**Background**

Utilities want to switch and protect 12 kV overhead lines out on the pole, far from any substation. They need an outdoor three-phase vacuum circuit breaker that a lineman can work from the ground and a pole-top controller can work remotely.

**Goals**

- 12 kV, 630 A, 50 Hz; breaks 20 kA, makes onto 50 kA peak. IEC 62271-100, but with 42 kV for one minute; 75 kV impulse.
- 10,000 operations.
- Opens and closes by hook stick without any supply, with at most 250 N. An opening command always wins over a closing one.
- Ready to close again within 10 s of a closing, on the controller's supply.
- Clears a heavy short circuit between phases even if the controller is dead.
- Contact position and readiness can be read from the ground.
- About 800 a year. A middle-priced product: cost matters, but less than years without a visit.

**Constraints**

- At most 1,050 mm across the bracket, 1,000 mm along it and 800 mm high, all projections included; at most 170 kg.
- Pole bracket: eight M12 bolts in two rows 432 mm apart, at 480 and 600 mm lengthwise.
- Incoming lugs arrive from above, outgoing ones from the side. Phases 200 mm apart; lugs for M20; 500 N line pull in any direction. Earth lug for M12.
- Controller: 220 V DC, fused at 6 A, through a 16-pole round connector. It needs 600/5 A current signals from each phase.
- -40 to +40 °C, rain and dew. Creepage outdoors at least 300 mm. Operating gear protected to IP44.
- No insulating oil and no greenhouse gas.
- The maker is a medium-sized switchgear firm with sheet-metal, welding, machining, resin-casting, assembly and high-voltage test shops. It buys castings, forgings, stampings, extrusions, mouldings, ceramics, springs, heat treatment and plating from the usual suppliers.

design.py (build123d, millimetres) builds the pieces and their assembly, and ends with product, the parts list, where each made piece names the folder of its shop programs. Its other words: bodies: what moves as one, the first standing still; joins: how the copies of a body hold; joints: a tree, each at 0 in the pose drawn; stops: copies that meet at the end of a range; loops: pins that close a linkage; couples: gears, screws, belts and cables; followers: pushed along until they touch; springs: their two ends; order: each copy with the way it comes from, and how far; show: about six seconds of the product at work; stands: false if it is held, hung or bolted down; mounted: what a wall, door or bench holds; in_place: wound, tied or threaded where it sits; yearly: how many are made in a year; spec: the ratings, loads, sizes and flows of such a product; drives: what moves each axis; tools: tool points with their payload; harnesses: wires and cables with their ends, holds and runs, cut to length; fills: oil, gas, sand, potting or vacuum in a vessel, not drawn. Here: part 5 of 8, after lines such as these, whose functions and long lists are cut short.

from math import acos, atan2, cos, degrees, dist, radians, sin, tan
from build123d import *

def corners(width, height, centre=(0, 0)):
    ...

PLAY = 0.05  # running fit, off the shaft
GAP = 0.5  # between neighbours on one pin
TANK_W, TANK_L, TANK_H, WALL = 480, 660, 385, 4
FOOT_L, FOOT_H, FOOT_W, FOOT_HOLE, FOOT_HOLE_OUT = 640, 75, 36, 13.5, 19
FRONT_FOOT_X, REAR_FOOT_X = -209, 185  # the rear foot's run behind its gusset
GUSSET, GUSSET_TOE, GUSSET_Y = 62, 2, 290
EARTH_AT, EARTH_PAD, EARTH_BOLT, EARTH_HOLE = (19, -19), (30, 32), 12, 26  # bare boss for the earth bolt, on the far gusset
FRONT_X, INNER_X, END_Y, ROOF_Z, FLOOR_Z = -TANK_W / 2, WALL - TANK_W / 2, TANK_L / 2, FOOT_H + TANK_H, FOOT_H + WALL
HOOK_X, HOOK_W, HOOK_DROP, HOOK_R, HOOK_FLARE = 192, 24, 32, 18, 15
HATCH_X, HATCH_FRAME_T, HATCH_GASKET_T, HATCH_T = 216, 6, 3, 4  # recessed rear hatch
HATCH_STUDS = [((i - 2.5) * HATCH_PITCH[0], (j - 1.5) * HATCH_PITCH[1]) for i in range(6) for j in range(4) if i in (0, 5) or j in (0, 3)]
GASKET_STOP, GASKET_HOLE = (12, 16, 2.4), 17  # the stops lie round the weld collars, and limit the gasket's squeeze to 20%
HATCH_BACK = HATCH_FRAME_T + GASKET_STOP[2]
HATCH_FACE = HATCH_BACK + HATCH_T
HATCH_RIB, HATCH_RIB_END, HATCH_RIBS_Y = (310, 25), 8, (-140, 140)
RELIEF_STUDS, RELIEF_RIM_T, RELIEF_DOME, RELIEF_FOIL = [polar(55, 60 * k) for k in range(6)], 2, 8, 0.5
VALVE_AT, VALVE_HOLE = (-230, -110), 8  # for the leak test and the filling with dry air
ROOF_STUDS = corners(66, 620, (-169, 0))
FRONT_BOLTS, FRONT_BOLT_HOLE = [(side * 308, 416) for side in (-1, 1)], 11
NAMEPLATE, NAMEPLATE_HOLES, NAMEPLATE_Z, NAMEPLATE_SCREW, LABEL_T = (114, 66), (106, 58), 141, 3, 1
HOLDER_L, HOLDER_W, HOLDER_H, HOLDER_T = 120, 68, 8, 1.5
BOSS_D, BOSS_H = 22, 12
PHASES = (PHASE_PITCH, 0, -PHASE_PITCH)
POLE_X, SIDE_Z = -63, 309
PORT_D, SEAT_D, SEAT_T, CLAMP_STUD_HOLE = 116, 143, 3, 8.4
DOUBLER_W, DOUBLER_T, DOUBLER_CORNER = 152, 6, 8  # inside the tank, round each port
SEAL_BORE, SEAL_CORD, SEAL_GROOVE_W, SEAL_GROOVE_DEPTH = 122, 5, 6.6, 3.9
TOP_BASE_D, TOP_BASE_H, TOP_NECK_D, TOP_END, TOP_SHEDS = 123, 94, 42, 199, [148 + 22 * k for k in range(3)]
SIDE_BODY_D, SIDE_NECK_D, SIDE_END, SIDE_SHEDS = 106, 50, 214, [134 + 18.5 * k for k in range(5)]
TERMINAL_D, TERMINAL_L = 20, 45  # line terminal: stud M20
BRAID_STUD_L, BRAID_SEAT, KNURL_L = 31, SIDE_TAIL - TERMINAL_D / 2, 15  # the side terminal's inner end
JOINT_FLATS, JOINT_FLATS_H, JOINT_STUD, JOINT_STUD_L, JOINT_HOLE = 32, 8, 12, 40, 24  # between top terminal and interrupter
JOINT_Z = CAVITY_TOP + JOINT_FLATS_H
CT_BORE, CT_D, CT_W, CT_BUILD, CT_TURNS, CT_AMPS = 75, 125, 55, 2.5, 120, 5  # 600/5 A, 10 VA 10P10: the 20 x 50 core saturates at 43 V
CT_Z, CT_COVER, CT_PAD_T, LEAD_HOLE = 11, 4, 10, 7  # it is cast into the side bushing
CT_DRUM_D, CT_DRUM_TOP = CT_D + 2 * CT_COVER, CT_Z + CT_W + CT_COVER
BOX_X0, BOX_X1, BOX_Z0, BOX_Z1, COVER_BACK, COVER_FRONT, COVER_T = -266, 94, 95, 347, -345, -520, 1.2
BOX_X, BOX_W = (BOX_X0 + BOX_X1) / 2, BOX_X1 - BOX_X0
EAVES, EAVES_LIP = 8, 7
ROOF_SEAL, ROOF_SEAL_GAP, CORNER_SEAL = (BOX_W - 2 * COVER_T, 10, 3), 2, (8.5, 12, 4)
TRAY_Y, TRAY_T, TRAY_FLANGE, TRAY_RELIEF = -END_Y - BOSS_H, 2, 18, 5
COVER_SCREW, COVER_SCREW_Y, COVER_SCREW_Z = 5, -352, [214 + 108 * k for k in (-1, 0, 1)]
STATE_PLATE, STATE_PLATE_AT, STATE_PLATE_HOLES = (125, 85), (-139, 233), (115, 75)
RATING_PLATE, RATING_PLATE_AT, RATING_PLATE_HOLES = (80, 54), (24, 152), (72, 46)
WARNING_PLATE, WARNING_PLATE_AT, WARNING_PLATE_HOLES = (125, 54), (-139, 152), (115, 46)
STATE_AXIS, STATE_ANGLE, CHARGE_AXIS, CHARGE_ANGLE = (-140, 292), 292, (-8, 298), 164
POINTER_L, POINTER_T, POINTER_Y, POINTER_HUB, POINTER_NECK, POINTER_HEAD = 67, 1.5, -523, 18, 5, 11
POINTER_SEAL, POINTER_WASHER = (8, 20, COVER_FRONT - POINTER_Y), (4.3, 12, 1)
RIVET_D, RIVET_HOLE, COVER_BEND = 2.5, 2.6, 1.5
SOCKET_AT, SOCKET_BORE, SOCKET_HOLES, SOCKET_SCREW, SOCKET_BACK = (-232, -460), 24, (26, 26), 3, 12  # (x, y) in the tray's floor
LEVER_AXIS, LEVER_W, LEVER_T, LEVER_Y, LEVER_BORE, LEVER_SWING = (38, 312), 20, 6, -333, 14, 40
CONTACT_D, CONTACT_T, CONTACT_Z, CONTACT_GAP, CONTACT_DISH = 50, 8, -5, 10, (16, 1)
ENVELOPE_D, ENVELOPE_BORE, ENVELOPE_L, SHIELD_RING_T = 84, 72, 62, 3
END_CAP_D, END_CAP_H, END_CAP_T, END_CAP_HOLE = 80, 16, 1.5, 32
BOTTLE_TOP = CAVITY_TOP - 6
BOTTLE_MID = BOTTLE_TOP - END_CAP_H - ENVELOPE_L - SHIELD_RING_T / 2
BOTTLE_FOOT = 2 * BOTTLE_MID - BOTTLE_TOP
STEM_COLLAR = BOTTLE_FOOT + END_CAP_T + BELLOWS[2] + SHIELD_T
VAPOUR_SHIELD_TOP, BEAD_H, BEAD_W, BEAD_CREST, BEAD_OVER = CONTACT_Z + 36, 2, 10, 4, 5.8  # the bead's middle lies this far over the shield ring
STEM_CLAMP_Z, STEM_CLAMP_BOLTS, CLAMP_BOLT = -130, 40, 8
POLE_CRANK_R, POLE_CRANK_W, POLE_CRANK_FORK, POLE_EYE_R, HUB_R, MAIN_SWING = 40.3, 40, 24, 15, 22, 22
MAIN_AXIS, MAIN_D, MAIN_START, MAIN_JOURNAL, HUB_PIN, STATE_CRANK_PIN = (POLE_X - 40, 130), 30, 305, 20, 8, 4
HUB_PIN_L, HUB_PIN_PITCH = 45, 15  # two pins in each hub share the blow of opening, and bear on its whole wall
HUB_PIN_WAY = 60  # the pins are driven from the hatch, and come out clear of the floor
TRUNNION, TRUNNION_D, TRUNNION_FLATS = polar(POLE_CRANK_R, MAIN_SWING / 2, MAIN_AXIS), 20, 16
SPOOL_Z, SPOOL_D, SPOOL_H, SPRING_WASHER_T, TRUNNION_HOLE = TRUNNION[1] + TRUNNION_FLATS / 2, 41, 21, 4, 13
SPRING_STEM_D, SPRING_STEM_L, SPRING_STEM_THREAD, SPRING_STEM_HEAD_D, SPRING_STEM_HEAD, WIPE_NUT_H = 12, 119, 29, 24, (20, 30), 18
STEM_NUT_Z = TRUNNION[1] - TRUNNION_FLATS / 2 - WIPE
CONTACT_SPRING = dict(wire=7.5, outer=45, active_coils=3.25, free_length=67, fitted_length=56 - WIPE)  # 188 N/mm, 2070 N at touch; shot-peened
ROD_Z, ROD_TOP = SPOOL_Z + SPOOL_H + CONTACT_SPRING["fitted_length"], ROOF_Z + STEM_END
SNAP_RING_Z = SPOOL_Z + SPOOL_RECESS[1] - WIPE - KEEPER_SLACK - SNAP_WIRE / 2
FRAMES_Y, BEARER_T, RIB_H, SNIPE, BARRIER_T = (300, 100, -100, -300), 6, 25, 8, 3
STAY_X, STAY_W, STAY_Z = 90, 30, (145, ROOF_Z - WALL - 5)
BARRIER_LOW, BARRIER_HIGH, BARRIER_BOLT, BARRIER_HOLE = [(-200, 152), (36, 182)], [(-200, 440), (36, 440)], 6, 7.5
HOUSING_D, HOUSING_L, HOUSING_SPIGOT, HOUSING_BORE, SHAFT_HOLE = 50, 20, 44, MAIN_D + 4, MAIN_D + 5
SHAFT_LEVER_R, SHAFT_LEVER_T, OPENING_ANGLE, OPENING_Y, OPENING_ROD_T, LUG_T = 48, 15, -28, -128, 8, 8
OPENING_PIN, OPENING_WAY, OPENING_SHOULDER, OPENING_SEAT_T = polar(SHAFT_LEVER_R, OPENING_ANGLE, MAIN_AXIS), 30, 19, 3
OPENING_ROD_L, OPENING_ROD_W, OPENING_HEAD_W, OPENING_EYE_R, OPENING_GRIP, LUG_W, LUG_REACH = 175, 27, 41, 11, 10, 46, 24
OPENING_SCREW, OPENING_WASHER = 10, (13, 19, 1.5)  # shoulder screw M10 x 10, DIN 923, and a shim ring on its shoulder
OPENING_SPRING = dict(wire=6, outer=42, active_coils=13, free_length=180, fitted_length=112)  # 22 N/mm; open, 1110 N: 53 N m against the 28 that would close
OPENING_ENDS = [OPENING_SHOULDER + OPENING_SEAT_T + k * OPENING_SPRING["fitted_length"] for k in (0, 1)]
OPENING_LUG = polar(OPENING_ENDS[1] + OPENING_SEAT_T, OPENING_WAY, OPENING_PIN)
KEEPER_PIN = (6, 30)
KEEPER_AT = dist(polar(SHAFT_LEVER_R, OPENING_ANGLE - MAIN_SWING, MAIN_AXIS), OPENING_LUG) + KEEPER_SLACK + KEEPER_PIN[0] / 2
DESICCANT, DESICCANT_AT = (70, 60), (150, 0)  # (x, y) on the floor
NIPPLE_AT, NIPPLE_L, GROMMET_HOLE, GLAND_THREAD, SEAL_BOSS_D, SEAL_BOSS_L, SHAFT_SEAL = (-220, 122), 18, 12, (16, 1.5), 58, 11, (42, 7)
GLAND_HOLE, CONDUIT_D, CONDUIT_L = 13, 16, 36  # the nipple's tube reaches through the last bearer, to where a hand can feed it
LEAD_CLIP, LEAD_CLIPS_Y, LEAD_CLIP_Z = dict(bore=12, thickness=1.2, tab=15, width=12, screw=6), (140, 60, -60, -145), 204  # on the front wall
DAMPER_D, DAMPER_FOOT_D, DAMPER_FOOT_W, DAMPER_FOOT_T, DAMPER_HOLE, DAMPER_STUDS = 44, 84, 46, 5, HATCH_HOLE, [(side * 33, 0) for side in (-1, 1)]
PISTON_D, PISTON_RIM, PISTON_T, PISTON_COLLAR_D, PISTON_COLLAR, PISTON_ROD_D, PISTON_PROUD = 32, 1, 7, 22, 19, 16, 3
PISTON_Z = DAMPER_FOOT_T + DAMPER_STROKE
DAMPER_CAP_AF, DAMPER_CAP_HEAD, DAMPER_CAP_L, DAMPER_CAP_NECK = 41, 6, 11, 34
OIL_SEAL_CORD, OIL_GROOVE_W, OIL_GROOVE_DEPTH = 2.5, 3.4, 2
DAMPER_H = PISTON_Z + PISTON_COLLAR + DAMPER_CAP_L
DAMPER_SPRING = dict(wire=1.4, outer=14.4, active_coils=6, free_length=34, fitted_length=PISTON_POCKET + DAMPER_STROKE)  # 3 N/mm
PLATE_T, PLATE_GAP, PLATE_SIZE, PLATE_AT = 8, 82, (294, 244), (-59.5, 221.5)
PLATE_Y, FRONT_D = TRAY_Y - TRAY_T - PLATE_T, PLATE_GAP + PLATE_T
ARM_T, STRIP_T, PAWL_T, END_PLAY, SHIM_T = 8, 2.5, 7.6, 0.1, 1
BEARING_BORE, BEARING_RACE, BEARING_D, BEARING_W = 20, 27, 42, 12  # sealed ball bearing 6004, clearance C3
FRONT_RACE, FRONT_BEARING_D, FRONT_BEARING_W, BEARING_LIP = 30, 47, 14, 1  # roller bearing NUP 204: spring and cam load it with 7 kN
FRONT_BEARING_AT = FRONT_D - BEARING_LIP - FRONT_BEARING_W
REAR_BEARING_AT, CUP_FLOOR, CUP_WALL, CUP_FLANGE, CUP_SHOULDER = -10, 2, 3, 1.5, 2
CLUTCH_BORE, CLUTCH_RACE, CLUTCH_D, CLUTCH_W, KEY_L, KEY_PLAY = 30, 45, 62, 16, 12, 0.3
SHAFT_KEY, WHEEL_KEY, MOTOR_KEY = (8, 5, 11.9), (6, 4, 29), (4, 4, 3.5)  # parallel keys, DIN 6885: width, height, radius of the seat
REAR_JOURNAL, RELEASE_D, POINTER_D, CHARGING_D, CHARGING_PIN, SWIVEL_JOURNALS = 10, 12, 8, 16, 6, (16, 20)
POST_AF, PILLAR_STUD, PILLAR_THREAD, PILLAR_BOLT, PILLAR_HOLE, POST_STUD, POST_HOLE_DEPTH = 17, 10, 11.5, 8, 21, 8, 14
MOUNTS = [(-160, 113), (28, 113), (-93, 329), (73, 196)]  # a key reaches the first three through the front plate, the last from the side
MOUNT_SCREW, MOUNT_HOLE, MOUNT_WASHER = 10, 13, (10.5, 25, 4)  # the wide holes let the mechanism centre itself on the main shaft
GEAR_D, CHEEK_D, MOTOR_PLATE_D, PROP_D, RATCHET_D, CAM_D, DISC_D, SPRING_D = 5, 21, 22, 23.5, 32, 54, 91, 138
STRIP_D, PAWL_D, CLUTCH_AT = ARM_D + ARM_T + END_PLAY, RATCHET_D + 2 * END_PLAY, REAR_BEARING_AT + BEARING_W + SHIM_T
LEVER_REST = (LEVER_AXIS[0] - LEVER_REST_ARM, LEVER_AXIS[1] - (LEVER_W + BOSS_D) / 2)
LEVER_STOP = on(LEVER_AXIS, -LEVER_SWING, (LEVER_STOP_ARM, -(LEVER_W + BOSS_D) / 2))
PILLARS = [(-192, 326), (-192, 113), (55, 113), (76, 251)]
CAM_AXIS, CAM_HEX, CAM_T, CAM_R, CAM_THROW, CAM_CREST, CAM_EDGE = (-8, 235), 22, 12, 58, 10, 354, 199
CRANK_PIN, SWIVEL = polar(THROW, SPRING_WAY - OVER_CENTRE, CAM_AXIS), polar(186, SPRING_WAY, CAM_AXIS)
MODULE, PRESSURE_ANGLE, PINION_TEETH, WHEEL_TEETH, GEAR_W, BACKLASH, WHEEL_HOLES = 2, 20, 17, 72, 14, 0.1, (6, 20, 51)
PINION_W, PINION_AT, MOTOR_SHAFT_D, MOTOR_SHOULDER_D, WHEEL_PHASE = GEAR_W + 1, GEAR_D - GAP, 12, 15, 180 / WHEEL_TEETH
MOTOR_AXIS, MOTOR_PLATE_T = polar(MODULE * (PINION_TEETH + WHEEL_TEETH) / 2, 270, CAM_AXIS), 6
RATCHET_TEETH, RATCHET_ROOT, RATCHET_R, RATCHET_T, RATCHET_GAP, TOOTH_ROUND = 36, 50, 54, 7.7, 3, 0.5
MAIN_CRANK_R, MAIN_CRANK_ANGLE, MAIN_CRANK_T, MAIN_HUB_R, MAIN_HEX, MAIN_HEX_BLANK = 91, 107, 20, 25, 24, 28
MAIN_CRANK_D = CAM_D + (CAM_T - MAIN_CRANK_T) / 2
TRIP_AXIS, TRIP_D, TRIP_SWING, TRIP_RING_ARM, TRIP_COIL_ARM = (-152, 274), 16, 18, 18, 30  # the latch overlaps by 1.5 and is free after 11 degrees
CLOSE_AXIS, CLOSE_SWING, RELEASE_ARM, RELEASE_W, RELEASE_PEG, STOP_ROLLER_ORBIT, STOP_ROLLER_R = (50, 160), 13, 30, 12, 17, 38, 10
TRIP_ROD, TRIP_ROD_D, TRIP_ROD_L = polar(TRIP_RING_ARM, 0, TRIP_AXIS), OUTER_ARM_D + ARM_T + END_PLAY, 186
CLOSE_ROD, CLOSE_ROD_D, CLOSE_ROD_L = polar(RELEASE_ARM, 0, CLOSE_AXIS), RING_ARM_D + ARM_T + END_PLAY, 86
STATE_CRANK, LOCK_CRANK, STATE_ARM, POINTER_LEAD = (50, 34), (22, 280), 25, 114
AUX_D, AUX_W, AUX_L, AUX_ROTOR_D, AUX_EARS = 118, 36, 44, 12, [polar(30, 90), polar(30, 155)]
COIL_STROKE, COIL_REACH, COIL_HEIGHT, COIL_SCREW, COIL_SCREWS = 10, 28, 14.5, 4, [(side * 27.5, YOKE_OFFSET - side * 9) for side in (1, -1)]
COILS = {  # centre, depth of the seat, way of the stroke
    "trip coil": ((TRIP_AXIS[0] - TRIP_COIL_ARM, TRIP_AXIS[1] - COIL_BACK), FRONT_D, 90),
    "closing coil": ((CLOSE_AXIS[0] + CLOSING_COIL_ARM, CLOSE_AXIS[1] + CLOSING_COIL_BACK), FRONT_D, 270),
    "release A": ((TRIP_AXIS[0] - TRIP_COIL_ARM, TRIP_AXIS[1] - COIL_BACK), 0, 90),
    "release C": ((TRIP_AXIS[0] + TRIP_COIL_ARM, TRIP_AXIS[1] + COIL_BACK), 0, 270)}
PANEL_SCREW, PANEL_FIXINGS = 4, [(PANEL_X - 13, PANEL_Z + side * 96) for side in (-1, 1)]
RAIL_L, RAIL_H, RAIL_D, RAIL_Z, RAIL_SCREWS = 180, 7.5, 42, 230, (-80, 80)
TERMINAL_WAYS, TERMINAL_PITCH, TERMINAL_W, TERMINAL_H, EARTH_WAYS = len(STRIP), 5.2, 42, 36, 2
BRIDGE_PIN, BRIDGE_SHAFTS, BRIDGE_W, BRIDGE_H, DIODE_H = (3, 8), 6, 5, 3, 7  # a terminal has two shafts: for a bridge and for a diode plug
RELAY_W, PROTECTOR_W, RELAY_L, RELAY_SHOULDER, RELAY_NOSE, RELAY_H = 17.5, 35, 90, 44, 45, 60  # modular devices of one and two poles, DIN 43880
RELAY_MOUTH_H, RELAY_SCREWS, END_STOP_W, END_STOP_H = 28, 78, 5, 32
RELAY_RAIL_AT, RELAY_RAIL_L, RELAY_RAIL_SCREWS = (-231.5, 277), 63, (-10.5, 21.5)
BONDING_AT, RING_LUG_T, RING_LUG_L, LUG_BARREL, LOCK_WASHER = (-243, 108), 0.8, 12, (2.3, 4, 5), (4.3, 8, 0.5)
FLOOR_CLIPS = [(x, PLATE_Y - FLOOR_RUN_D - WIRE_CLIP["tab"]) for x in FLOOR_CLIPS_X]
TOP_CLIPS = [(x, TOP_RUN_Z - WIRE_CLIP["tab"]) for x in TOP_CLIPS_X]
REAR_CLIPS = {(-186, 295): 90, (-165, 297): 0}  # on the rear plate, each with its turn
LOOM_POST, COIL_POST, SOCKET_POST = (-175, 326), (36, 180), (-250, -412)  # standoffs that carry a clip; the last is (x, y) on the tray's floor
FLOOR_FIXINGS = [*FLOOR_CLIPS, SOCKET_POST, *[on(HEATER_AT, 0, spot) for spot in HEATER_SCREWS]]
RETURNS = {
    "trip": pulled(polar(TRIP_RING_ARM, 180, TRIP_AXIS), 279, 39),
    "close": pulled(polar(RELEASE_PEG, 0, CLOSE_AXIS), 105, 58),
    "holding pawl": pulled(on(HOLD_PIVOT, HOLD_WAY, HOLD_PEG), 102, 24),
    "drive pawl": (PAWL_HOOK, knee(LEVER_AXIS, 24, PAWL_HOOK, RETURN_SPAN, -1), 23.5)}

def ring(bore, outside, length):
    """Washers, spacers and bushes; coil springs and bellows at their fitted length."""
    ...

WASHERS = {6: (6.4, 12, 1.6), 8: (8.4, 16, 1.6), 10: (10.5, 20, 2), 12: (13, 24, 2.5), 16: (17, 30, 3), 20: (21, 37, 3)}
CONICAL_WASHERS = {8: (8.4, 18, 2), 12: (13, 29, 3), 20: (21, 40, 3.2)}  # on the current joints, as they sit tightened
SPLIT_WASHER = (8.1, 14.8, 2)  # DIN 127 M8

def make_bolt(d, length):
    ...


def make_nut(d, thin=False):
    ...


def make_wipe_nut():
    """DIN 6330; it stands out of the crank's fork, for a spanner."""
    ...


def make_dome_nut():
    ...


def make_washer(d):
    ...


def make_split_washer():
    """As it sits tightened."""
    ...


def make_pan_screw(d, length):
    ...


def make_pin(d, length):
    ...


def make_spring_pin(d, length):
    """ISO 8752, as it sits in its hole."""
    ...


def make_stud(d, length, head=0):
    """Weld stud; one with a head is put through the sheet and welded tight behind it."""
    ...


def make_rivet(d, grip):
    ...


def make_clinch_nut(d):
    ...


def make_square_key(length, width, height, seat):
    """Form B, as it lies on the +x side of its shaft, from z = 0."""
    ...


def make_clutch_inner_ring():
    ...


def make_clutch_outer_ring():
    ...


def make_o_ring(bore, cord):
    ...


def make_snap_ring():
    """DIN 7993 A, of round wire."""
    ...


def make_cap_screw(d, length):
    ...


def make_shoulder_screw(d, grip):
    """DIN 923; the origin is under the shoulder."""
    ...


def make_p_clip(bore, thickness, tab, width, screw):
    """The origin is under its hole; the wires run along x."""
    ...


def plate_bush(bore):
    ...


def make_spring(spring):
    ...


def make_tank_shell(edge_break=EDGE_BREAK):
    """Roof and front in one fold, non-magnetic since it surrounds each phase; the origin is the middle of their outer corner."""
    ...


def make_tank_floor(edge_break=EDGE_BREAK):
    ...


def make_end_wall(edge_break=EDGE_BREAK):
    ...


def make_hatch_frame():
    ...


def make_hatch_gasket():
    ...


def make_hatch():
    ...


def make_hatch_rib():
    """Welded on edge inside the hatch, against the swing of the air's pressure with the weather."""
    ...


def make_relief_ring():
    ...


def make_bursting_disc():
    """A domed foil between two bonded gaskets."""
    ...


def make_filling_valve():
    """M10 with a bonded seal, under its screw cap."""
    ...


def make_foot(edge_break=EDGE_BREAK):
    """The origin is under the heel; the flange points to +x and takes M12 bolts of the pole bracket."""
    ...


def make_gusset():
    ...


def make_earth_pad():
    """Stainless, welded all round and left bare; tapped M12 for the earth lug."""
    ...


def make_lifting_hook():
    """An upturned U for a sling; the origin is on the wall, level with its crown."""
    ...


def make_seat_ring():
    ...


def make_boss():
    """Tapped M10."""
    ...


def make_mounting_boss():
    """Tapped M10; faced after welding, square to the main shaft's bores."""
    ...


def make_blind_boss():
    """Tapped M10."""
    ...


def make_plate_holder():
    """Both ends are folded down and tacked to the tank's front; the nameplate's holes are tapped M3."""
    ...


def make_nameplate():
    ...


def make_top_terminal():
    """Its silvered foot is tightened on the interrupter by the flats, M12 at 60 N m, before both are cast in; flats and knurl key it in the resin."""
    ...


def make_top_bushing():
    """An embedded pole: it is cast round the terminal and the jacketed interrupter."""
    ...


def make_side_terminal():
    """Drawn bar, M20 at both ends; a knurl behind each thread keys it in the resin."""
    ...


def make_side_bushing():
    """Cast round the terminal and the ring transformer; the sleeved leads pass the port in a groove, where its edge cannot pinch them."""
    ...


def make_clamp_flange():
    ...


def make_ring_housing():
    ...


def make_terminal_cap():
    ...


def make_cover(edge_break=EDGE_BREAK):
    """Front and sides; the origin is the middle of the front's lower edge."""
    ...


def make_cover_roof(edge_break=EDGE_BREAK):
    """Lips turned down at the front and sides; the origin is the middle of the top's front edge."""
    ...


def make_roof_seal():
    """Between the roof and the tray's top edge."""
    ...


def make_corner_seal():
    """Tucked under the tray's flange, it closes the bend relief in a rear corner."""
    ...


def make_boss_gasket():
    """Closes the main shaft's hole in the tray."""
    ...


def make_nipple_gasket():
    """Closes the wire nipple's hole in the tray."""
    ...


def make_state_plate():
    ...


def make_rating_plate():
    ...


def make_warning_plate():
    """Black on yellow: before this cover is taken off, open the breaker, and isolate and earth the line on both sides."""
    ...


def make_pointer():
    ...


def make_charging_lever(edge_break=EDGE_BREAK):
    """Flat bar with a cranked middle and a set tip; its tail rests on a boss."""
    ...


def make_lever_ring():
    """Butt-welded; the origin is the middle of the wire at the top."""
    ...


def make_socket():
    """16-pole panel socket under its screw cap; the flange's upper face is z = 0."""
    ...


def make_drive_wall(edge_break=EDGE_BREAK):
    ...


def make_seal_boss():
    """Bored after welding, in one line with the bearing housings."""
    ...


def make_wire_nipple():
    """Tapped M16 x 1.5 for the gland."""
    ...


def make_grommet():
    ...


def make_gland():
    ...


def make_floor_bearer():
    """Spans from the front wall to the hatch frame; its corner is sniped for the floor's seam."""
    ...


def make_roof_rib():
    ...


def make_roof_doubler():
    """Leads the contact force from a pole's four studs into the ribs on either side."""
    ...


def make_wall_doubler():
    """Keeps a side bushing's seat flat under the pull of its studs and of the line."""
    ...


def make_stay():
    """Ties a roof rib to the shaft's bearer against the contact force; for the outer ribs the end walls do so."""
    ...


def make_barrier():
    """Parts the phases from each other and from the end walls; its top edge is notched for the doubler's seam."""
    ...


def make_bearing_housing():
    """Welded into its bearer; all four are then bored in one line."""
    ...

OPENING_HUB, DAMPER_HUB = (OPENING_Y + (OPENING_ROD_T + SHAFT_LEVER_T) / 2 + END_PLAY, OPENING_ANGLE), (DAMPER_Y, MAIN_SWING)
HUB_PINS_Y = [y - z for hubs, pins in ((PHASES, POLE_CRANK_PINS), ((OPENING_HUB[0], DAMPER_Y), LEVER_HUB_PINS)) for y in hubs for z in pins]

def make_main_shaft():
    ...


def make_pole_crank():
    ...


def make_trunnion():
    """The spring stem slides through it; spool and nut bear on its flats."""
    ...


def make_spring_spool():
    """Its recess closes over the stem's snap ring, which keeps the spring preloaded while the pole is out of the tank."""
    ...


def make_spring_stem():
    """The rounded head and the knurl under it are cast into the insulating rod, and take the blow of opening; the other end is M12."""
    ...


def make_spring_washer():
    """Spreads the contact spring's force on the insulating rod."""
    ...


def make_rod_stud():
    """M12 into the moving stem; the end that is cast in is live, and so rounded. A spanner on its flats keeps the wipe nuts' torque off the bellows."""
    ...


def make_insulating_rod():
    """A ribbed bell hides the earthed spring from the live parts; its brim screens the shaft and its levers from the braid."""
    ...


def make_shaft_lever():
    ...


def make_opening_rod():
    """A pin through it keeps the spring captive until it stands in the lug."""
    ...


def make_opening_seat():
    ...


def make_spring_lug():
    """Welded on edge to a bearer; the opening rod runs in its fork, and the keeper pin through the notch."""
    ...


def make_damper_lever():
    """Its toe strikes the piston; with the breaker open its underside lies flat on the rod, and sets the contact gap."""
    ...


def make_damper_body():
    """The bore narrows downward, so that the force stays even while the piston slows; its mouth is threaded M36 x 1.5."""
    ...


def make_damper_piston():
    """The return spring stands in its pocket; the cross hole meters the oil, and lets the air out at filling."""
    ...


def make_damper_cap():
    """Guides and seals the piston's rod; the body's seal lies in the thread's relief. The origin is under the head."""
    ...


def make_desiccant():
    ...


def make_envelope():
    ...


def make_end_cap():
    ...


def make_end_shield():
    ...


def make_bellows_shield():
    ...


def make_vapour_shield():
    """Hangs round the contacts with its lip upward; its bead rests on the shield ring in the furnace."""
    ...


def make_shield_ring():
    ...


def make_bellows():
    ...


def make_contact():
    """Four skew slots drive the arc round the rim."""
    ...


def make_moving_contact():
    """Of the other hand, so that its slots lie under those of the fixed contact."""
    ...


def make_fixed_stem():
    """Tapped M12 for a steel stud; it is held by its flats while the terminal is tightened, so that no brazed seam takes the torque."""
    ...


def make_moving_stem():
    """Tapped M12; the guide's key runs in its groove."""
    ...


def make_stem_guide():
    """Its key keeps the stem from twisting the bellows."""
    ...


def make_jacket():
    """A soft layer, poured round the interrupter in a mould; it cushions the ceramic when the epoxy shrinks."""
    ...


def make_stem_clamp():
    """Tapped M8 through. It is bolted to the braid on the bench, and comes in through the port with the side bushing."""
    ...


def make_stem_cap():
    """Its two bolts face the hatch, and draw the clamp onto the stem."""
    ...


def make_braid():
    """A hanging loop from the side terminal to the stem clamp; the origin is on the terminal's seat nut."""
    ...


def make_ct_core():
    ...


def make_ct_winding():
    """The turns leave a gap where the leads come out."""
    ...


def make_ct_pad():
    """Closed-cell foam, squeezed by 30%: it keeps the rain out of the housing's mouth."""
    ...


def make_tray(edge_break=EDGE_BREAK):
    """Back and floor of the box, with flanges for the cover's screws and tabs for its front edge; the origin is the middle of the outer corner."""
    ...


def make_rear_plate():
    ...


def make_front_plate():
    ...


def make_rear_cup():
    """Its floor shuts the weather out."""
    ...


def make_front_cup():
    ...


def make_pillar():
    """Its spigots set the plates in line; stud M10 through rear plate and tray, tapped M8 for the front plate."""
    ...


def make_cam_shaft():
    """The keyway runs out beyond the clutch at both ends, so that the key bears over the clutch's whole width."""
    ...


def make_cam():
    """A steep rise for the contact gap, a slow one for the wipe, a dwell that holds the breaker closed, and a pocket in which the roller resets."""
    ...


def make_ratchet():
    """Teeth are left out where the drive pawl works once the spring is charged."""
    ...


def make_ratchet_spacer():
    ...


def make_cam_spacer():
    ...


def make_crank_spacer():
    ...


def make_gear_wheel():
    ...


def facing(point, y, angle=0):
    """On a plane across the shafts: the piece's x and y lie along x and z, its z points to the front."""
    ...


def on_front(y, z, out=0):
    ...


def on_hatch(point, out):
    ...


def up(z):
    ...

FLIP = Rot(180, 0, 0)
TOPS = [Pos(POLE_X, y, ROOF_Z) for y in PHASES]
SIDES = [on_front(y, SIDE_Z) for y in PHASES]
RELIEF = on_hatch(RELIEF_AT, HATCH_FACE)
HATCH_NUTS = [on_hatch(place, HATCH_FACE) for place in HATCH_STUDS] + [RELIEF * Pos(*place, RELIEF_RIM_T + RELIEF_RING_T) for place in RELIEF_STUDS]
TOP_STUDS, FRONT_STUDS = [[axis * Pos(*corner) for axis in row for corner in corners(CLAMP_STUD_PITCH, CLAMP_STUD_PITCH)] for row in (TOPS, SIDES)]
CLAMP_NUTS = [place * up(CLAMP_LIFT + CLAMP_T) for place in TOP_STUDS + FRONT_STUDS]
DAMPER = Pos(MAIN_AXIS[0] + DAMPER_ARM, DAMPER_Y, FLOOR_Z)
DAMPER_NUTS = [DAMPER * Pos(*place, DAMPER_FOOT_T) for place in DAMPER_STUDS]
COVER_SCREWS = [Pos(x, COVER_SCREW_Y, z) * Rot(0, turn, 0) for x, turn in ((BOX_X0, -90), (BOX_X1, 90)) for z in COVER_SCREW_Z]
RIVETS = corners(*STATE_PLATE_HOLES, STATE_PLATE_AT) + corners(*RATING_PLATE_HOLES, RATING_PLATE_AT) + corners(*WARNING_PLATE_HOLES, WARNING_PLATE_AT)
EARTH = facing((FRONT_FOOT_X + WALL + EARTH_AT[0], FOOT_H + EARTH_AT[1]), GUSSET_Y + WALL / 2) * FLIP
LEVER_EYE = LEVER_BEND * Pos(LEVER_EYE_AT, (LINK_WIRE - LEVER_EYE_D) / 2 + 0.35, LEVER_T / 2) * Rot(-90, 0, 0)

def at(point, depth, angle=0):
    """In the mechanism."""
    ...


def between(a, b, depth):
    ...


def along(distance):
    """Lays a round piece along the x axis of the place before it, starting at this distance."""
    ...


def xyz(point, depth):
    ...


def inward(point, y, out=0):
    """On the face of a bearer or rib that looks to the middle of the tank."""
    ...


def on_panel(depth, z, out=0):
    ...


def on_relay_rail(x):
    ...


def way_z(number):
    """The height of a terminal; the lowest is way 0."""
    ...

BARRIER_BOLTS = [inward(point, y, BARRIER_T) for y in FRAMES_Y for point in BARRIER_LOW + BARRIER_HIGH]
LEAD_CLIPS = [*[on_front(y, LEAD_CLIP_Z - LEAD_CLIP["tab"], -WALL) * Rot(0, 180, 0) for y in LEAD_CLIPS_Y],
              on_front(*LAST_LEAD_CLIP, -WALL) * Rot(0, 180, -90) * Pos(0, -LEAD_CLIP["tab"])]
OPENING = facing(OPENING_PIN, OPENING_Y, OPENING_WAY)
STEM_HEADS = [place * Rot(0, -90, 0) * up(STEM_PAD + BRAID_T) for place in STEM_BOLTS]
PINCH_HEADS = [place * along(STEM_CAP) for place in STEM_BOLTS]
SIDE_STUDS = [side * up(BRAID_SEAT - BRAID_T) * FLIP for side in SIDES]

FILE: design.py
COIL_SEATS = [at(*coil) for coil in COILS.values()]
COIL_AXES = [seat * up(COIL_HEIGHT) * along(0) for seat in COIL_SEATS]
WAYS = [on_panel(RAIL_D, way_z(number), RAIL_H) for number in range(TERMINAL_WAYS)]
CLIP_POSTS = [at(LOOM_POST, FRONT_D), at(COIL_POST, FRONT_D, -90), Pos(*SOCKET_POST, BOX_Z0) * Rot(0, 0, -90)]
LOOM_CLIP_SEAT, COIL_CLIP_SEAT, SOCKET_CLIP_SEAT = [post * up(AUX_D - FRONT_D) for post in CLIP_POSTS]
WIRE_CLIPS = [*[Pos(*spot, BOX_Z0) for spot in FLOOR_CLIPS], COIL_CLIP_SEAT, *[at(spot, FRONT_D) for spot in TOP_CLIPS],
              *[at(spot, 0, turn) for spot, turn in REAR_CLIPS.items()]]
BRIDGE_SEAT, DIODE_SEAT = [Pos(side * BRIDGE_SHAFTS / 2, 0, TERMINAL_H) for side in (-1, 1)]
LINKAGE_D, CHARGING_ARM_D, MOTOR_D = CAM_D + CAM_T / 2, RATCHET_D + ARM_T + END_PLAY, MOTOR_PLATE_D + MOTOR_PLATE_T
RING_LUG_D = LOCK_WASHER[2] - PLATE_T
END_STOPS = [*[on_panel(RAIL_D, RAIL_Z + side * (TERMINAL_WAYS * TERMINAL_PITCH + END_STOP_W) / 2, RAIL_H) for side in (-1, 1)],
             *[on_relay_rail(RELAY_RAIL_AT[0] + side * (RELAY_W + PROTECTOR_W + END_STOP_W) / 2) for side in (1, -1)]]
STATE_ARM_ANGLE = STATE_ANGLE + POINTER_LEAD
PULL_RINGS = [Pos(*xyz((top[0], top[1] - length - sag), depth + STRIP_T / 2)) * Rot(0, 0, swivel)
              for top, length, depth, swivel, sag in ((TRIP_ROD, TRIP_ROD_L, TRIP_ROD_D, 45, 3.1), (CLOSE_ROD, CLOSE_ROD_L, CLOSE_ROD_D, 18, 3.5))]


def peg(name, end):
    return at(RETURNS[name][end], RETURNS[name][2])


def hook(pull, spring):
    """The start of a spring whose eyes lie in the necks of two pegs."""
    return between(*pull) * along((dist(*pull[:2]) - spring["fitted_length"]) / 2) * Rot(0, 0, 90)


def each(piece, places):
    return [place * piece for place in places]


if __name__ == "__main__":
    cap = make_terminal_cap()
    ends = [top * up(TOP_END) for top in TOPS] + [side * up(SIDE_END) for side in SIDES]
    bottle_ends = [top * up(BOTTLE_TOP) * FLIP for top in TOPS] + [top * up(BOTTLE_FOOT) for top in TOPS]
    assembly = Compound(children=[
        Pos(FRONT_X, 0, ROOF_Z) * make_tank_shell(),  # Tank shell-1
        Pos(WALL / 2, 0, FOOT_H) * make_tank_floor(),  # Tank floor-1
        facing((0, 0), END_Y) * make_end_wall(),  # End wall-1
        on_hatch((0, 0), 0) * make_hatch_frame(),  # Hatch frame-1
        *each(make_stud(8, 18), [on_hatch(place, HATCH_FRAME_T) for place in HATCH_STUDS]),  # Hatch stud
        on_hatch((0, 0), HATCH_FRAME_T) * make_hatch_gasket(),  # Hatch gasket-1
        *each(ring(*GASKET_STOP), [on_hatch(place, HATCH_FRAME_T) for place in HATCH_STUDS]),  # Gasket stop
        on_hatch((0, 0), HATCH_BACK) * make_hatch(),  # Hatch-1
        *each(make_hatch_rib(), [on_hatch((y, 0), HATCH_BACK) * Rot(0, 0, 90) * Rot(-90, 0, 0) for y in HATCH_RIBS_Y]),  # Hatch rib
        *each(make_stud(8, 18), [RELIEF * Pos(*place) for place in RELIEF_STUDS]),  # Hatch stud
        RELIEF * make_bursting_disc(),  # Bursting disc-1
        RELIEF * up(RELIEF_RIM_T) * make_relief_ring(),  # Relief ring-1
        on_hatch(VALVE_AT, HATCH_FACE + BOSS_H) * make_filling_valve(),  # Filling valve-1
        *each(make_washer(8), HATCH_NUTS),  # Hatch washer
        *each(make_nut(8), [place * up(WASHERS[8][2]) for place in HATCH_NUTS]),  # Hatch nut
        *each(make_foot(), [Pos(FRONT_FOOT_X, 0) * Rot(0, 0, 180), Pos(REAR_FOOT_X, 0)]),  # Foot
        *each(make_gusset(), [facing((x, FOOT_H), y, turn)
                              for x, turn in ((FRONT_FOOT_X + WALL, 0), (REAR_FOOT_X - WALL, -90)) for y in (GUSSET_Y, -GUSSET_Y)]),  # Gusset
        EARTH * make_earth_pad(),  # Earth pad-1
        EARTH * up(EARTH_PAD[1]) * make_washer(EARTH_BOLT),  # Earth washer-1
        EARTH * up(EARTH_PAD[1] + WASHERS[EARTH_BOLT][2]) * ring(*CONICAL_WASHERS[EARTH_BOLT]),  # Earth lock washer-1
        EARTH * up(EARTH_PAD[1] + WASHERS[EARTH_BOLT][2] + CONICAL_WASHERS[EARTH_BOLT][2]) * make_bolt(EARTH_BOLT, 25),  # Earth bolt-1
        *each(make_lifting_hook(), [Pos(x, y, ROOF_Z) * Rot(0, 0, 90 if y > 0 else -90) for x, y in corners(2 * HOOK_X, TANK_L)]),  # Lifting hook
        *each(make_seat_ring(), TOPS + SIDES),  # Seat ring
        *each(make_stud(8, 40, head=18), [place * up(-WALL - DOUBLER_T) for place in TOP_STUDS]),  # Clamp stud
        *each(make_stud(8, 45, head=18), [place * up(-2 * WALL) for place in FRONT_STUDS]),  # Housing stud
        *each(make_washer(8), CLAMP_NUTS),  # Clamp washer
        *each(make_split_washer(), [place * up(WASHERS[8][2]) for place in CLAMP_NUTS]),  # Clamp lock washer
        *each(make_nut(8), [place * up(WASHERS[8][2] + SPLIT_WASHER[2]) for place in CLAMP_NUTS]),  # Clamp nut
        *each(make_stud(10, 12), [Pos(*place, ROOF_Z) for place in ROOF_STUDS]),  # Roof stud
        *each(make_washer(10), [Pos(*place, ROOF_Z) for place in ROOF_STUDS]),  # Roof washer
        *each(make_dome_nut(), [Pos(*place, ROOF_Z + WASHERS[10][2]) for place in ROOF_STUDS]),  # Dome nut
        *each(make_washer(10), [on_front(*place) for place in FRONT_BOLTS]),  # Front washer
        *each(make_bolt(10, 16), [on_front(*place, WASHERS[10][2]) for place in FRONT_BOLTS]),  # Front bolt
        on_front(0, NAMEPLATE_Z) * make_plate_holder(),  # Plate holder-1
        on_front(0, NAMEPLATE_Z, HOLDER_H) * make_nameplate(),  # Nameplate-1
        *each(make_pan_screw(NAMEPLATE_SCREW, 6), [on_front(*place, HOLDER_H + LABEL_T)
                                                   for place in corners(*NAMEPLATE_HOLES, (0, NAMEPLATE_Z))]),  # Nameplate screw
        *each(make_o_ring(SEAL_BORE, SEAL_CORD), [place * up(SEAT_T + SEAL_GROOVE_DEPTH / 2) for place in TOPS + SIDES]),  # O-ring
        *each(make_top_bushing(), TOPS),  # Top bushing
        *each(make_top_terminal(), TOPS),  # Top terminal
        *each(make_pin(JOINT_STUD, JOINT_STUD_L), [top * up(JOINT_Z - JOINT_STUD_L / 2) for top in TOPS]),  # Joint stud
        *each(make_clamp_flange(), TOPS),  # Clamp flange
        *each(make_side_bushing(), SIDES),  # Side bushing
        *each(make_side_terminal(), SIDES),  # Side terminal
        *each(make_ring_housing(), SIDES),  # Ring housing
        *each(make_washer(20), ends),  # Terminal washer
        *each(make_nut(20, thin=True), [place * up(WASHERS[20][2]) for place in ends]),  # Terminal nut
        *each(make_nut(20, thin=True), [place * up(WASHERS[20][2] + TERMINAL_D / 2) for place in ends]),  # Terminal lock nut
        *each(cap, [ends[0] * Rot(0, 0, 150), ends[3]]),  # Yellow cap
        *each(cap, [ends[1] * Rot(0, 0, 150), ends[4]]),  # Green cap
        *each(cap, [ends[2] * Rot(0, 0, 150), ends[5]]),  # Red cap
        Pos(BOX_X, COVER_FRONT, BOX_Z0) * make_cover(),  # Cover-1
        Pos(BOX_X, COVER_FRONT - EAVES, BOX_Z1) * make_cover_roof(),  # Cover roof-1
        Pos(BOX_X, TRAY_Y - ROOF_SEAL[1] / 2, BOX_Z1 - COVER_T) * FLIP * make_roof_seal(),  # Roof seal-1
        *each(make_corner_seal(), [Pos(BOX_X + side * (ROOF_SEAL[0] - CORNER_SEAL[0]) / 2, TRAY_Y - TRAY_T - CORNER_SEAL[1] / 2, BOX_Z0)
                                   for side in (-1, 1)]),  # Corner seal
        facing(MAIN_AXIS, -END_Y - SEAL_BOSS_L) * make_boss_gasket(),  # Boss gasket-1
        facing(NIPPLE_AT, -END_Y - SEAL_BOSS_L) * make_nipple_gasket(),  # Nipple gasket-1
        *each(make_pan_screw(COVER_SCREW, 6), COVER_SCREWS),  # Cover screw
        facing(STATE_PLATE_AT, COVER_FRONT) * make_state_plate(),  # State plate-1
        facing(RATING_PLATE_AT, COVER_FRONT) * make_rating_plate(),  # Rating plate-1
        facing(WARNING_PLATE_AT, COVER_FRONT) * make_warning_plate(),  # Warning plate-1
        *each(make_rivet(RIVET_D, LABEL_T + COVER_T), [facing(place, COVER_FRONT - LABEL_T) for place in RIVETS]),  # Rivet
        *each(make_pointer(), [facing(STATE_AXIS, POINTER_Y, STATE_ANGLE), facing(CHARGE_AXIS, POINTER_Y, CHARGE_ANGLE)]),  # Pointer
        *each(ring(*POINTER_SEAL), [facing(place, COVER_FRONT) for place in (STATE_AXIS, CHARGE_AXIS)]),  # Pointer seal
        *each(ring(*POINTER_WASHER), [facing(place, POINTER_Y - POINTER_T) for place in (STATE_AXIS, CHARGE_AXIS)]),  # Pointer washer
        *each(make_pan_screw(4, 8), [facing(place, POINTER_Y - POINTER_T - POINTER_WASHER[2]) for place in (STATE_AXIS, CHARGE_AXIS)]),  # Pointer screw
        facing(LEVER_AXIS, LEVER_Y) * make_charging_lever(),  # Charging lever-1
        LEVER_EYE * make_lever_ring(),  # Lever ring-1
        Pos(*SOCKET_AT, BOX_Z0 - TRAY_T) * make_socket(),  # Control socket-1
        facing((0, 0), WALL - END_Y) * make_drive_wall(),  # Drive wall-1
        *each(make_boss(), [*[facing(point, -END_Y) for point in (LEVER_REST, LEVER_STOP)], Pos(*DESICCANT_AT, FLOOR_Z),
                            on_hatch(VALVE_AT, HATCH_FACE)]),  # Boss
        *each(make_mounting_boss(), [facing(point, -END_Y) for point in MOUNTS]),  # Mounting boss
        *each(make_blind_boss(), [on_front(*point, -WALL) for point in FRONT_BOLTS]),  # Blind boss
        facing(MAIN_AXIS, -END_Y) * make_seal_boss(),  # Seal boss-1
        facing(MAIN_AXIS, SHAFT_SEAL[1] - END_Y - SEAL_BOSS_L) * ring(MAIN_D - PLAY, *SHAFT_SEAL),  # Shaft seal-1
        facing(NIPPLE_AT, CONDUIT_L - END_Y) * make_grommet(),  # Grommet-1
        facing(NIPPLE_AT, -END_Y) * make_wire_nipple(),  # Wire nipple-1
        facing(NIPPLE_AT, -END_Y - NIPPLE_L) * make_gland(),  # Gland-1
        *each(make_stud(6, 10), LEAD_CLIPS),  # Clip stud
        *each(make_p_clip(**LEAD_CLIP), LEAD_CLIPS),  # Lead clip
        *each(make_nut(6), [place * up(2 * LEAD_CLIP["thickness"]) for place in LEAD_CLIPS]),  # Clip nut
        *each(make_floor_bearer(), [facing((0, 0), y) for y in FRAMES_Y]),  # Floor bearer
        *each(make_roof_rib(), [facing((0, 0), y) for y in FRAMES_Y]),  # Roof rib
        *each(make_roof_doubler(), [top * up(-WALL - DOUBLER_T) for top in TOPS]),  # Roof doubler
        *each(make_wall_doubler(), [side * up(-2 * WALL) for side in SIDES]),  # Wall doubler
        *each(make_stay(), [inward((STAY_X, STAY_Z[0]), y) for y in FRAMES_Y[1:3]]),  # Stay
        *each(make_barrier(), [facing((0, 0), inward((0, 0), y, BARRIER_T / 2).position.Y) for y in FRAMES_Y]),  # Barrier
        *each(make_washer(BARRIER_BOLT), BARRIER_BOLTS),  # Barrier washer
        *each(make_bolt(BARRIER_BOLT, 12), [place * up(WASHERS[BARRIER_BOLT][2]) for place in BARRIER_BOLTS]),  # Barrier bolt
        *each(make_bearing_housing(), [inward(MAIN_AXIS, y) for y in FRAMES_Y]),  # Bearing housing
        *each(ring(MAIN_D, HOUSING_BORE, HOUSING_L), [inward(MAIN_AXIS, y) for y in FRAMES_Y]),  # Shaft bush
        DAMPER * make_damper_body(),  # Damper body-1
        DAMPER * up(DAMPER_FOOT_T) * make_spring(DAMPER_SPRING),  # Damper spring-1
        DAMPER * up(PISTON_Z) * make_damper_piston(),  # Damper piston-1
        DAMPER * up(DAMPER_H) * make_damper_cap(),  # Damper cap-1
        DAMPER * up(DAMPER_H - OIL_GROOVE_W / 2) * make_o_ring(DAMPER_CAP_NECK, OIL_SEAL_CORD),  # Cap seal-1
        DAMPER * up(DAMPER_H + OIL_GROOVE_W / 2) * make_o_ring(PISTON_ROD_D, OIL_SEAL_CORD),  # Rod seal-1
        *each(make_stud(8, 18), [DAMPER * Pos(*place) for place in DAMPER_STUDS]),  # Damper stud
        *each(make_washer(8), DAMPER_NUTS),  # Damper washer
        *each(make_split_washer(), [place * up(WASHERS[8][2]) for place in DAMPER_NUTS]),  # Damper lock washer
        *each(make_nut(8), [place * up(WASHERS[8][2] + SPLIT_WASHER[2]) for place in DAMPER_NUTS]),  # Damper nut
        Pos(*DESICCANT_AT, FLOOR_Z + BOSS_H) * make_desiccant(),  # Desiccant-1
        at(MAIN_AXIS, 0) * make_main_shaft(),  # Main shaft-1
        *each(make_pole_crank(), [facing(MAIN_AXIS, y, MAIN_SWING / 2) for y in PHASES]),  # Pole crank
        facing(MAIN_AXIS, *OPENING_HUB) * make_shaft_lever(),  # Shaft lever-1
        facing(MAIN_AXIS, *DAMPER_HUB) * make_damper_lever(),  # Damper lever-1
        *each(make_spring_pin(HUB_PIN, HUB_PIN_L), [facing(MAIN_AXIS, y, HUB_PIN_WAY) * along(-HUB_PIN_L / 2) for y in HUB_PINS_Y]),  # Hub pin
        OPENING * make_opening_rod(),  # Opening rod-1

        OPENING * up(OPENING_ROD_T / 2) * ring(*OPENING_WASHER),  # Opening washer-1
        OPENING * up(-OPENING_ROD_T / 2 - END_PLAY) * make_shoulder_screw(OPENING_SCREW, OPENING_GRIP),  # Opening screw-1
        OPENING * Pos(KEEPER_AT, 0, -KEEPER_PIN[1] / 2) * make_spring_pin(*KEEPER_PIN),  # Keeper pin-1
        *each(make_opening_seat(), [OPENING * along(OPENING_SHOULDER), OPENING * along(OPENING_ENDS[1])]),  # Opening seat
        OPENING * along(OPENING_ENDS[0]) * make_spring(OPENING_SPRING),  # Opening spring-1
        OPENING * along(dist(OPENING_PIN, OPENING_LUG)) * make_spring_lug(),  # Spring lug-1
        *each(make_trunnion(), [facing(TRUNNION, y) for y in PHASES]),  # Trunnion
        *each(make_spring_spool(), [Pos(POLE_X, y, SPOOL_Z) for y in PHASES]),  # Spring spool
        *each(make_spring(CONTACT_SPRING), [Pos(POLE_X, y, SPOOL_Z + SPOOL_H) for y in PHASES]),  # Contact spring
        *each(make_spring_washer(), [Pos(POLE_X, y, ROD_Z) for y in PHASES]),  # Spring washer
        *each(make_spring_stem(), [Pos(POLE_X, y, ROD_Z) for y in PHASES]),  # Spring stem
        *each(make_snap_ring(), [Pos(POLE_X, y, SNAP_RING_Z) for y in PHASES]),  # Snap ring
        *each(make_wipe_nut(), [Pos(POLE_X, y, STEM_NUT_Z) * FLIP for y in PHASES]),  # Wipe nut
        *each(make_nut(12, thin=True), [Pos(POLE_X, y, STEM_NUT_Z - WIPE_NUT_H) * FLIP for y in PHASES]),  # Wipe lock nut
        *each(make_insulating_rod(), [Pos(POLE_X, y, ROD_Z) for y in PHASES]),  # Insulating rod
        *each(make_rod_stud(), [Pos(POLE_X, y, ROD_TOP) for y in PHASES]),  # Rod stud
        *each(make_fixed_stem(), TOPS),  # Fixed stem
        *each(make_moving_stem(), TOPS),  # Moving stem
        *each(make_contact(), [top * up(CONTACT_Z) for top in TOPS]),  # Contact
        *each(make_moving_contact(), [top * up(CONTACT_Z) * FLIP for top in TOPS]),  # Moving contact
        *each(make_envelope(), [top * up(BOTTLE_MID) * Rot(turn, 0, 0) * up(SHIELD_RING_T / 2) for turn in (0, 180) for top in TOPS]),  # Envelope
        *each(make_end_cap(), bottle_ends),  # End cap
        *each(make_end_shield(), [place * up(END_CAP_T) for place in bottle_ends]),  # End shield
        *each(make_shield_ring(), [top * up(BOTTLE_MID - SHIELD_RING_T / 2) for top in TOPS]),  # Shield ring
        *each(make_vapour_shield(), [top * up(VAPOUR_SHIELD_TOP) * FLIP for top in TOPS]),  # Vapour shield
        *each(make_bellows(), [top * up(BOTTLE_FOOT + END_CAP_T) for top in TOPS]),  # Bellows
        *each(make_bellows_shield(), [top * up(STEM_COLLAR) * FLIP for top in TOPS]),  # Bellows shield
        *each(make_stem_guide(), [top * up(BOTTLE_FOOT) for top in TOPS]),  # Stem guide
        *each(make_jacket(), TOPS),  # Jacket
        *each(make_stem_clamp(), [top * up(STEM_CLAMP_Z) * Rot(0, 0, 180) for top in TOPS]),  # Stem clamp
        *each(make_stem_cap(), [top * up(STEM_CLAMP_Z) for top in TOPS]),  # Stem cap
        *each(ring(*CONICAL_WASHERS[8]), STEM_HEADS + PINCH_HEADS),  # Stem washer
        *each(make_bolt(8, 20), [place * up(CONICAL_WASHERS[8][2]) for place in STEM_HEADS]),  # Braid bolt
        *each(make_bolt(8, 35), [place * up(CONICAL_WASHERS[8][2]) for place in PINCH_HEADS]),  # Pinch bolt
        *each(make_nut(20, thin=True), [side * up(BRAID_SEAT) for side in SIDES]),  # Seat nut
        *each(make_braid(), [Pos(FRONT_X - BRAID_SEAT, y, SIDE_Z) for y in PHASES]),  # Braid
        *each(ring(*CONICAL_WASHERS[20]), SIDE_STUDS),  # Braid washer
        *each(make_nut(20, thin=True), [place * up(CONICAL_WASHERS[20][2]) for place in SIDE_STUDS]),  # Braid nut
        *each(make_ct_core(), [side * up(CT_Z + CT_BUILD) for side in SIDES]),  # CT core
        *each(make_ct_winding(), SIDES),  # CT winding
        *each(make_ct_pad(), [side * up(CT_DRUM_TOP) for side in SIDES]),  # CT pad
        Pos(BOX_X, TRAY_Y, BOX_Z0 - TRAY_T) * make_tray(),  # Tray-1
        *each(make_clinch_nut(COVER_SCREW), [place * FLIP * up(COVER_T + GAP + TRAY_T) for place in COVER_SCREWS]),  # Clinch nut
        *each(make_clinch_nut(PANEL_SCREW), [*[facing(point, TRAY_Y) * FLIP for point in (BONDING_AT, *PANEL_FIXINGS)],
                                             *[Pos(*point, BOX_Z0 - TRAY_T) * FLIP for point in FLOOR_FIXINGS]]),  # Tray nut
        *each(make_clinch_nut(SOCKET_SCREW), [Pos(*point, BOX_Z0) for point in corners(*SOCKET_HOLES, SOCKET_AT)]),  # Socket nut
        *each(make_pan_screw(SOCKET_SCREW, 6), [Pos(*point, BOX_Z0 - TRAY_T - 2) * FLIP for point in corners(*SOCKET_HOLES, SOCKET_AT)]),  # Socket screw
        at((0, 0), -PLATE_T) * make_rear_plate(),  # Rear plate-1
        at((0, 0), PLATE_GAP) * make_front_plate(),  # Front plate-1
        *each(make_pillar(), [at(point, 0) for point in PILLARS]),  # Pillar
        *each(make_nut(PILLAR_STUD), [facing(point, TRAY_Y) * FLIP for point in PILLARS]),  # Pillar nut
        *each(make_washer(8), [at(point, FRONT_D) for point in PILLARS]),  # Pillar washer
        *each(make_split_washer(), [at(point, FRONT_D + WASHERS[8][2]) for point in PILLARS]),  # Pillar lock washer
        *each(make_bolt(8, 20), [at(point, FRONT_D + WASHERS[8][2] + SPLIT_WASHER[2]) for point in PILLARS]),  # Pillar bolt
        *each(ring(*MOUNT_WASHER), [at(point, 0) for point in MOUNTS]),  # Mounting washer
        *each(make_cap_screw(MOUNT_SCREW, 25), [at(point, MOUNT_WASHER[2]) for point in MOUNTS]),  # Mounting screw
        at(CAM_AXIS, REAR_BEARING_AT + BEARING_W) * FLIP * make_rear_cup(),  # Rear cup-1
        at(CAM_AXIS, FRONT_BEARING_AT) * make_front_cup(),  # Front cup-1
        *each(plate_bush(MAIN_JOURNAL), [at(point, PLATE_GAP) for point in (MAIN_AXIS, SWIVEL)]),  # Front bush
        *each(plate_bush(CHARGING_D), [at(LEVER_AXIS, -PLATE_T), at(SWIVEL, -PLATE_T), at(LEVER_AXIS, PLATE_GAP)]),  # Lever bush
        *each(plate_bush(REAR_JOURNAL), [at(point, -PLATE_T) for point in (TRIP_AXIS, CLOSE_AXIS)]),  # Rear bush
        *each(plate_bush(RELEASE_D), [at(point, PLATE_GAP) for point in (TRIP_AXIS, CLOSE_AXIS)]),  # Release bush
        at(CAM_AXIS, REAR_BEARING_AT) * ring(BEARING_RACE, BEARING_D, BEARING_W),  # Bearing outer ring-1
        at(CAM_AXIS, REAR_BEARING_AT) * ring(BEARING_BORE, BEARING_RACE, BEARING_W),  # Bearing inner ring-1
        at(CAM_AXIS, FRONT_BEARING_AT) * ring(FRONT_RACE + 2 * PLAY, FRONT_BEARING_D, FRONT_BEARING_W),  # Front bearing outer ring-1
        at(CAM_AXIS, FRONT_BEARING_AT) * ring(BEARING_BORE, FRONT_RACE, FRONT_BEARING_W),  # Front bearing inner ring-1
        *each(ring(20.1, 26, SHIM_T), [*[at(CAM_AXIS, depth - SHIM_T) for depth in (CLUTCH_AT, FRONT_D, DISC_D)], at(MAIN_AXIS, PLATE_GAP - SHIM_T)]),  # Shim
        at(CAM_AXIS, 0) * make_cam_shaft(),  # Cam shaft-1
        at(CAM_AXIS, CLUTCH_AT) * make_square_key(CLUTCH_W, *SHAFT_KEY),  # Shaft key-1
        at(CAM_AXIS, CLUTCH_AT) * make_clutch_inner_ring(),  # Clutch inner ring-1
        at(CAM_AXIS, CLUTCH_AT, WHEEL_PHASE) * make_clutch_outer_ring(),  # Clutch outer ring-1
        at(CAM_AXIS, GEAR_D, WHEEL_PHASE) * make_square_key(GEAR_W, *WHEEL_KEY),  # Wheel key-1
        at(CAM_AXIS, GEAR_D, WHEEL_PHASE) * make_gear_wheel(),  # Gear wheel-1
        at(CAM_AXIS, RATCHET_D) * make_ratchet(),  # Ratchet-1
        at(CAM_AXIS, RATCHET_D + RATCHET_T) * make_ratchet_spacer(),  # Ratchet spacer-1
        at(CAM_AXIS, CAM_D) * make_cam(),  # Cam-1
        at(CAM_AXIS, CAM_D + CAM_T) * make_cam_spacer(),  # Cam spacer-1
        at(MAIN_AXIS, MAIN_CRANK_D + MAIN_CRANK_T) * make_crank_spacer(),  # Crank spacer-1
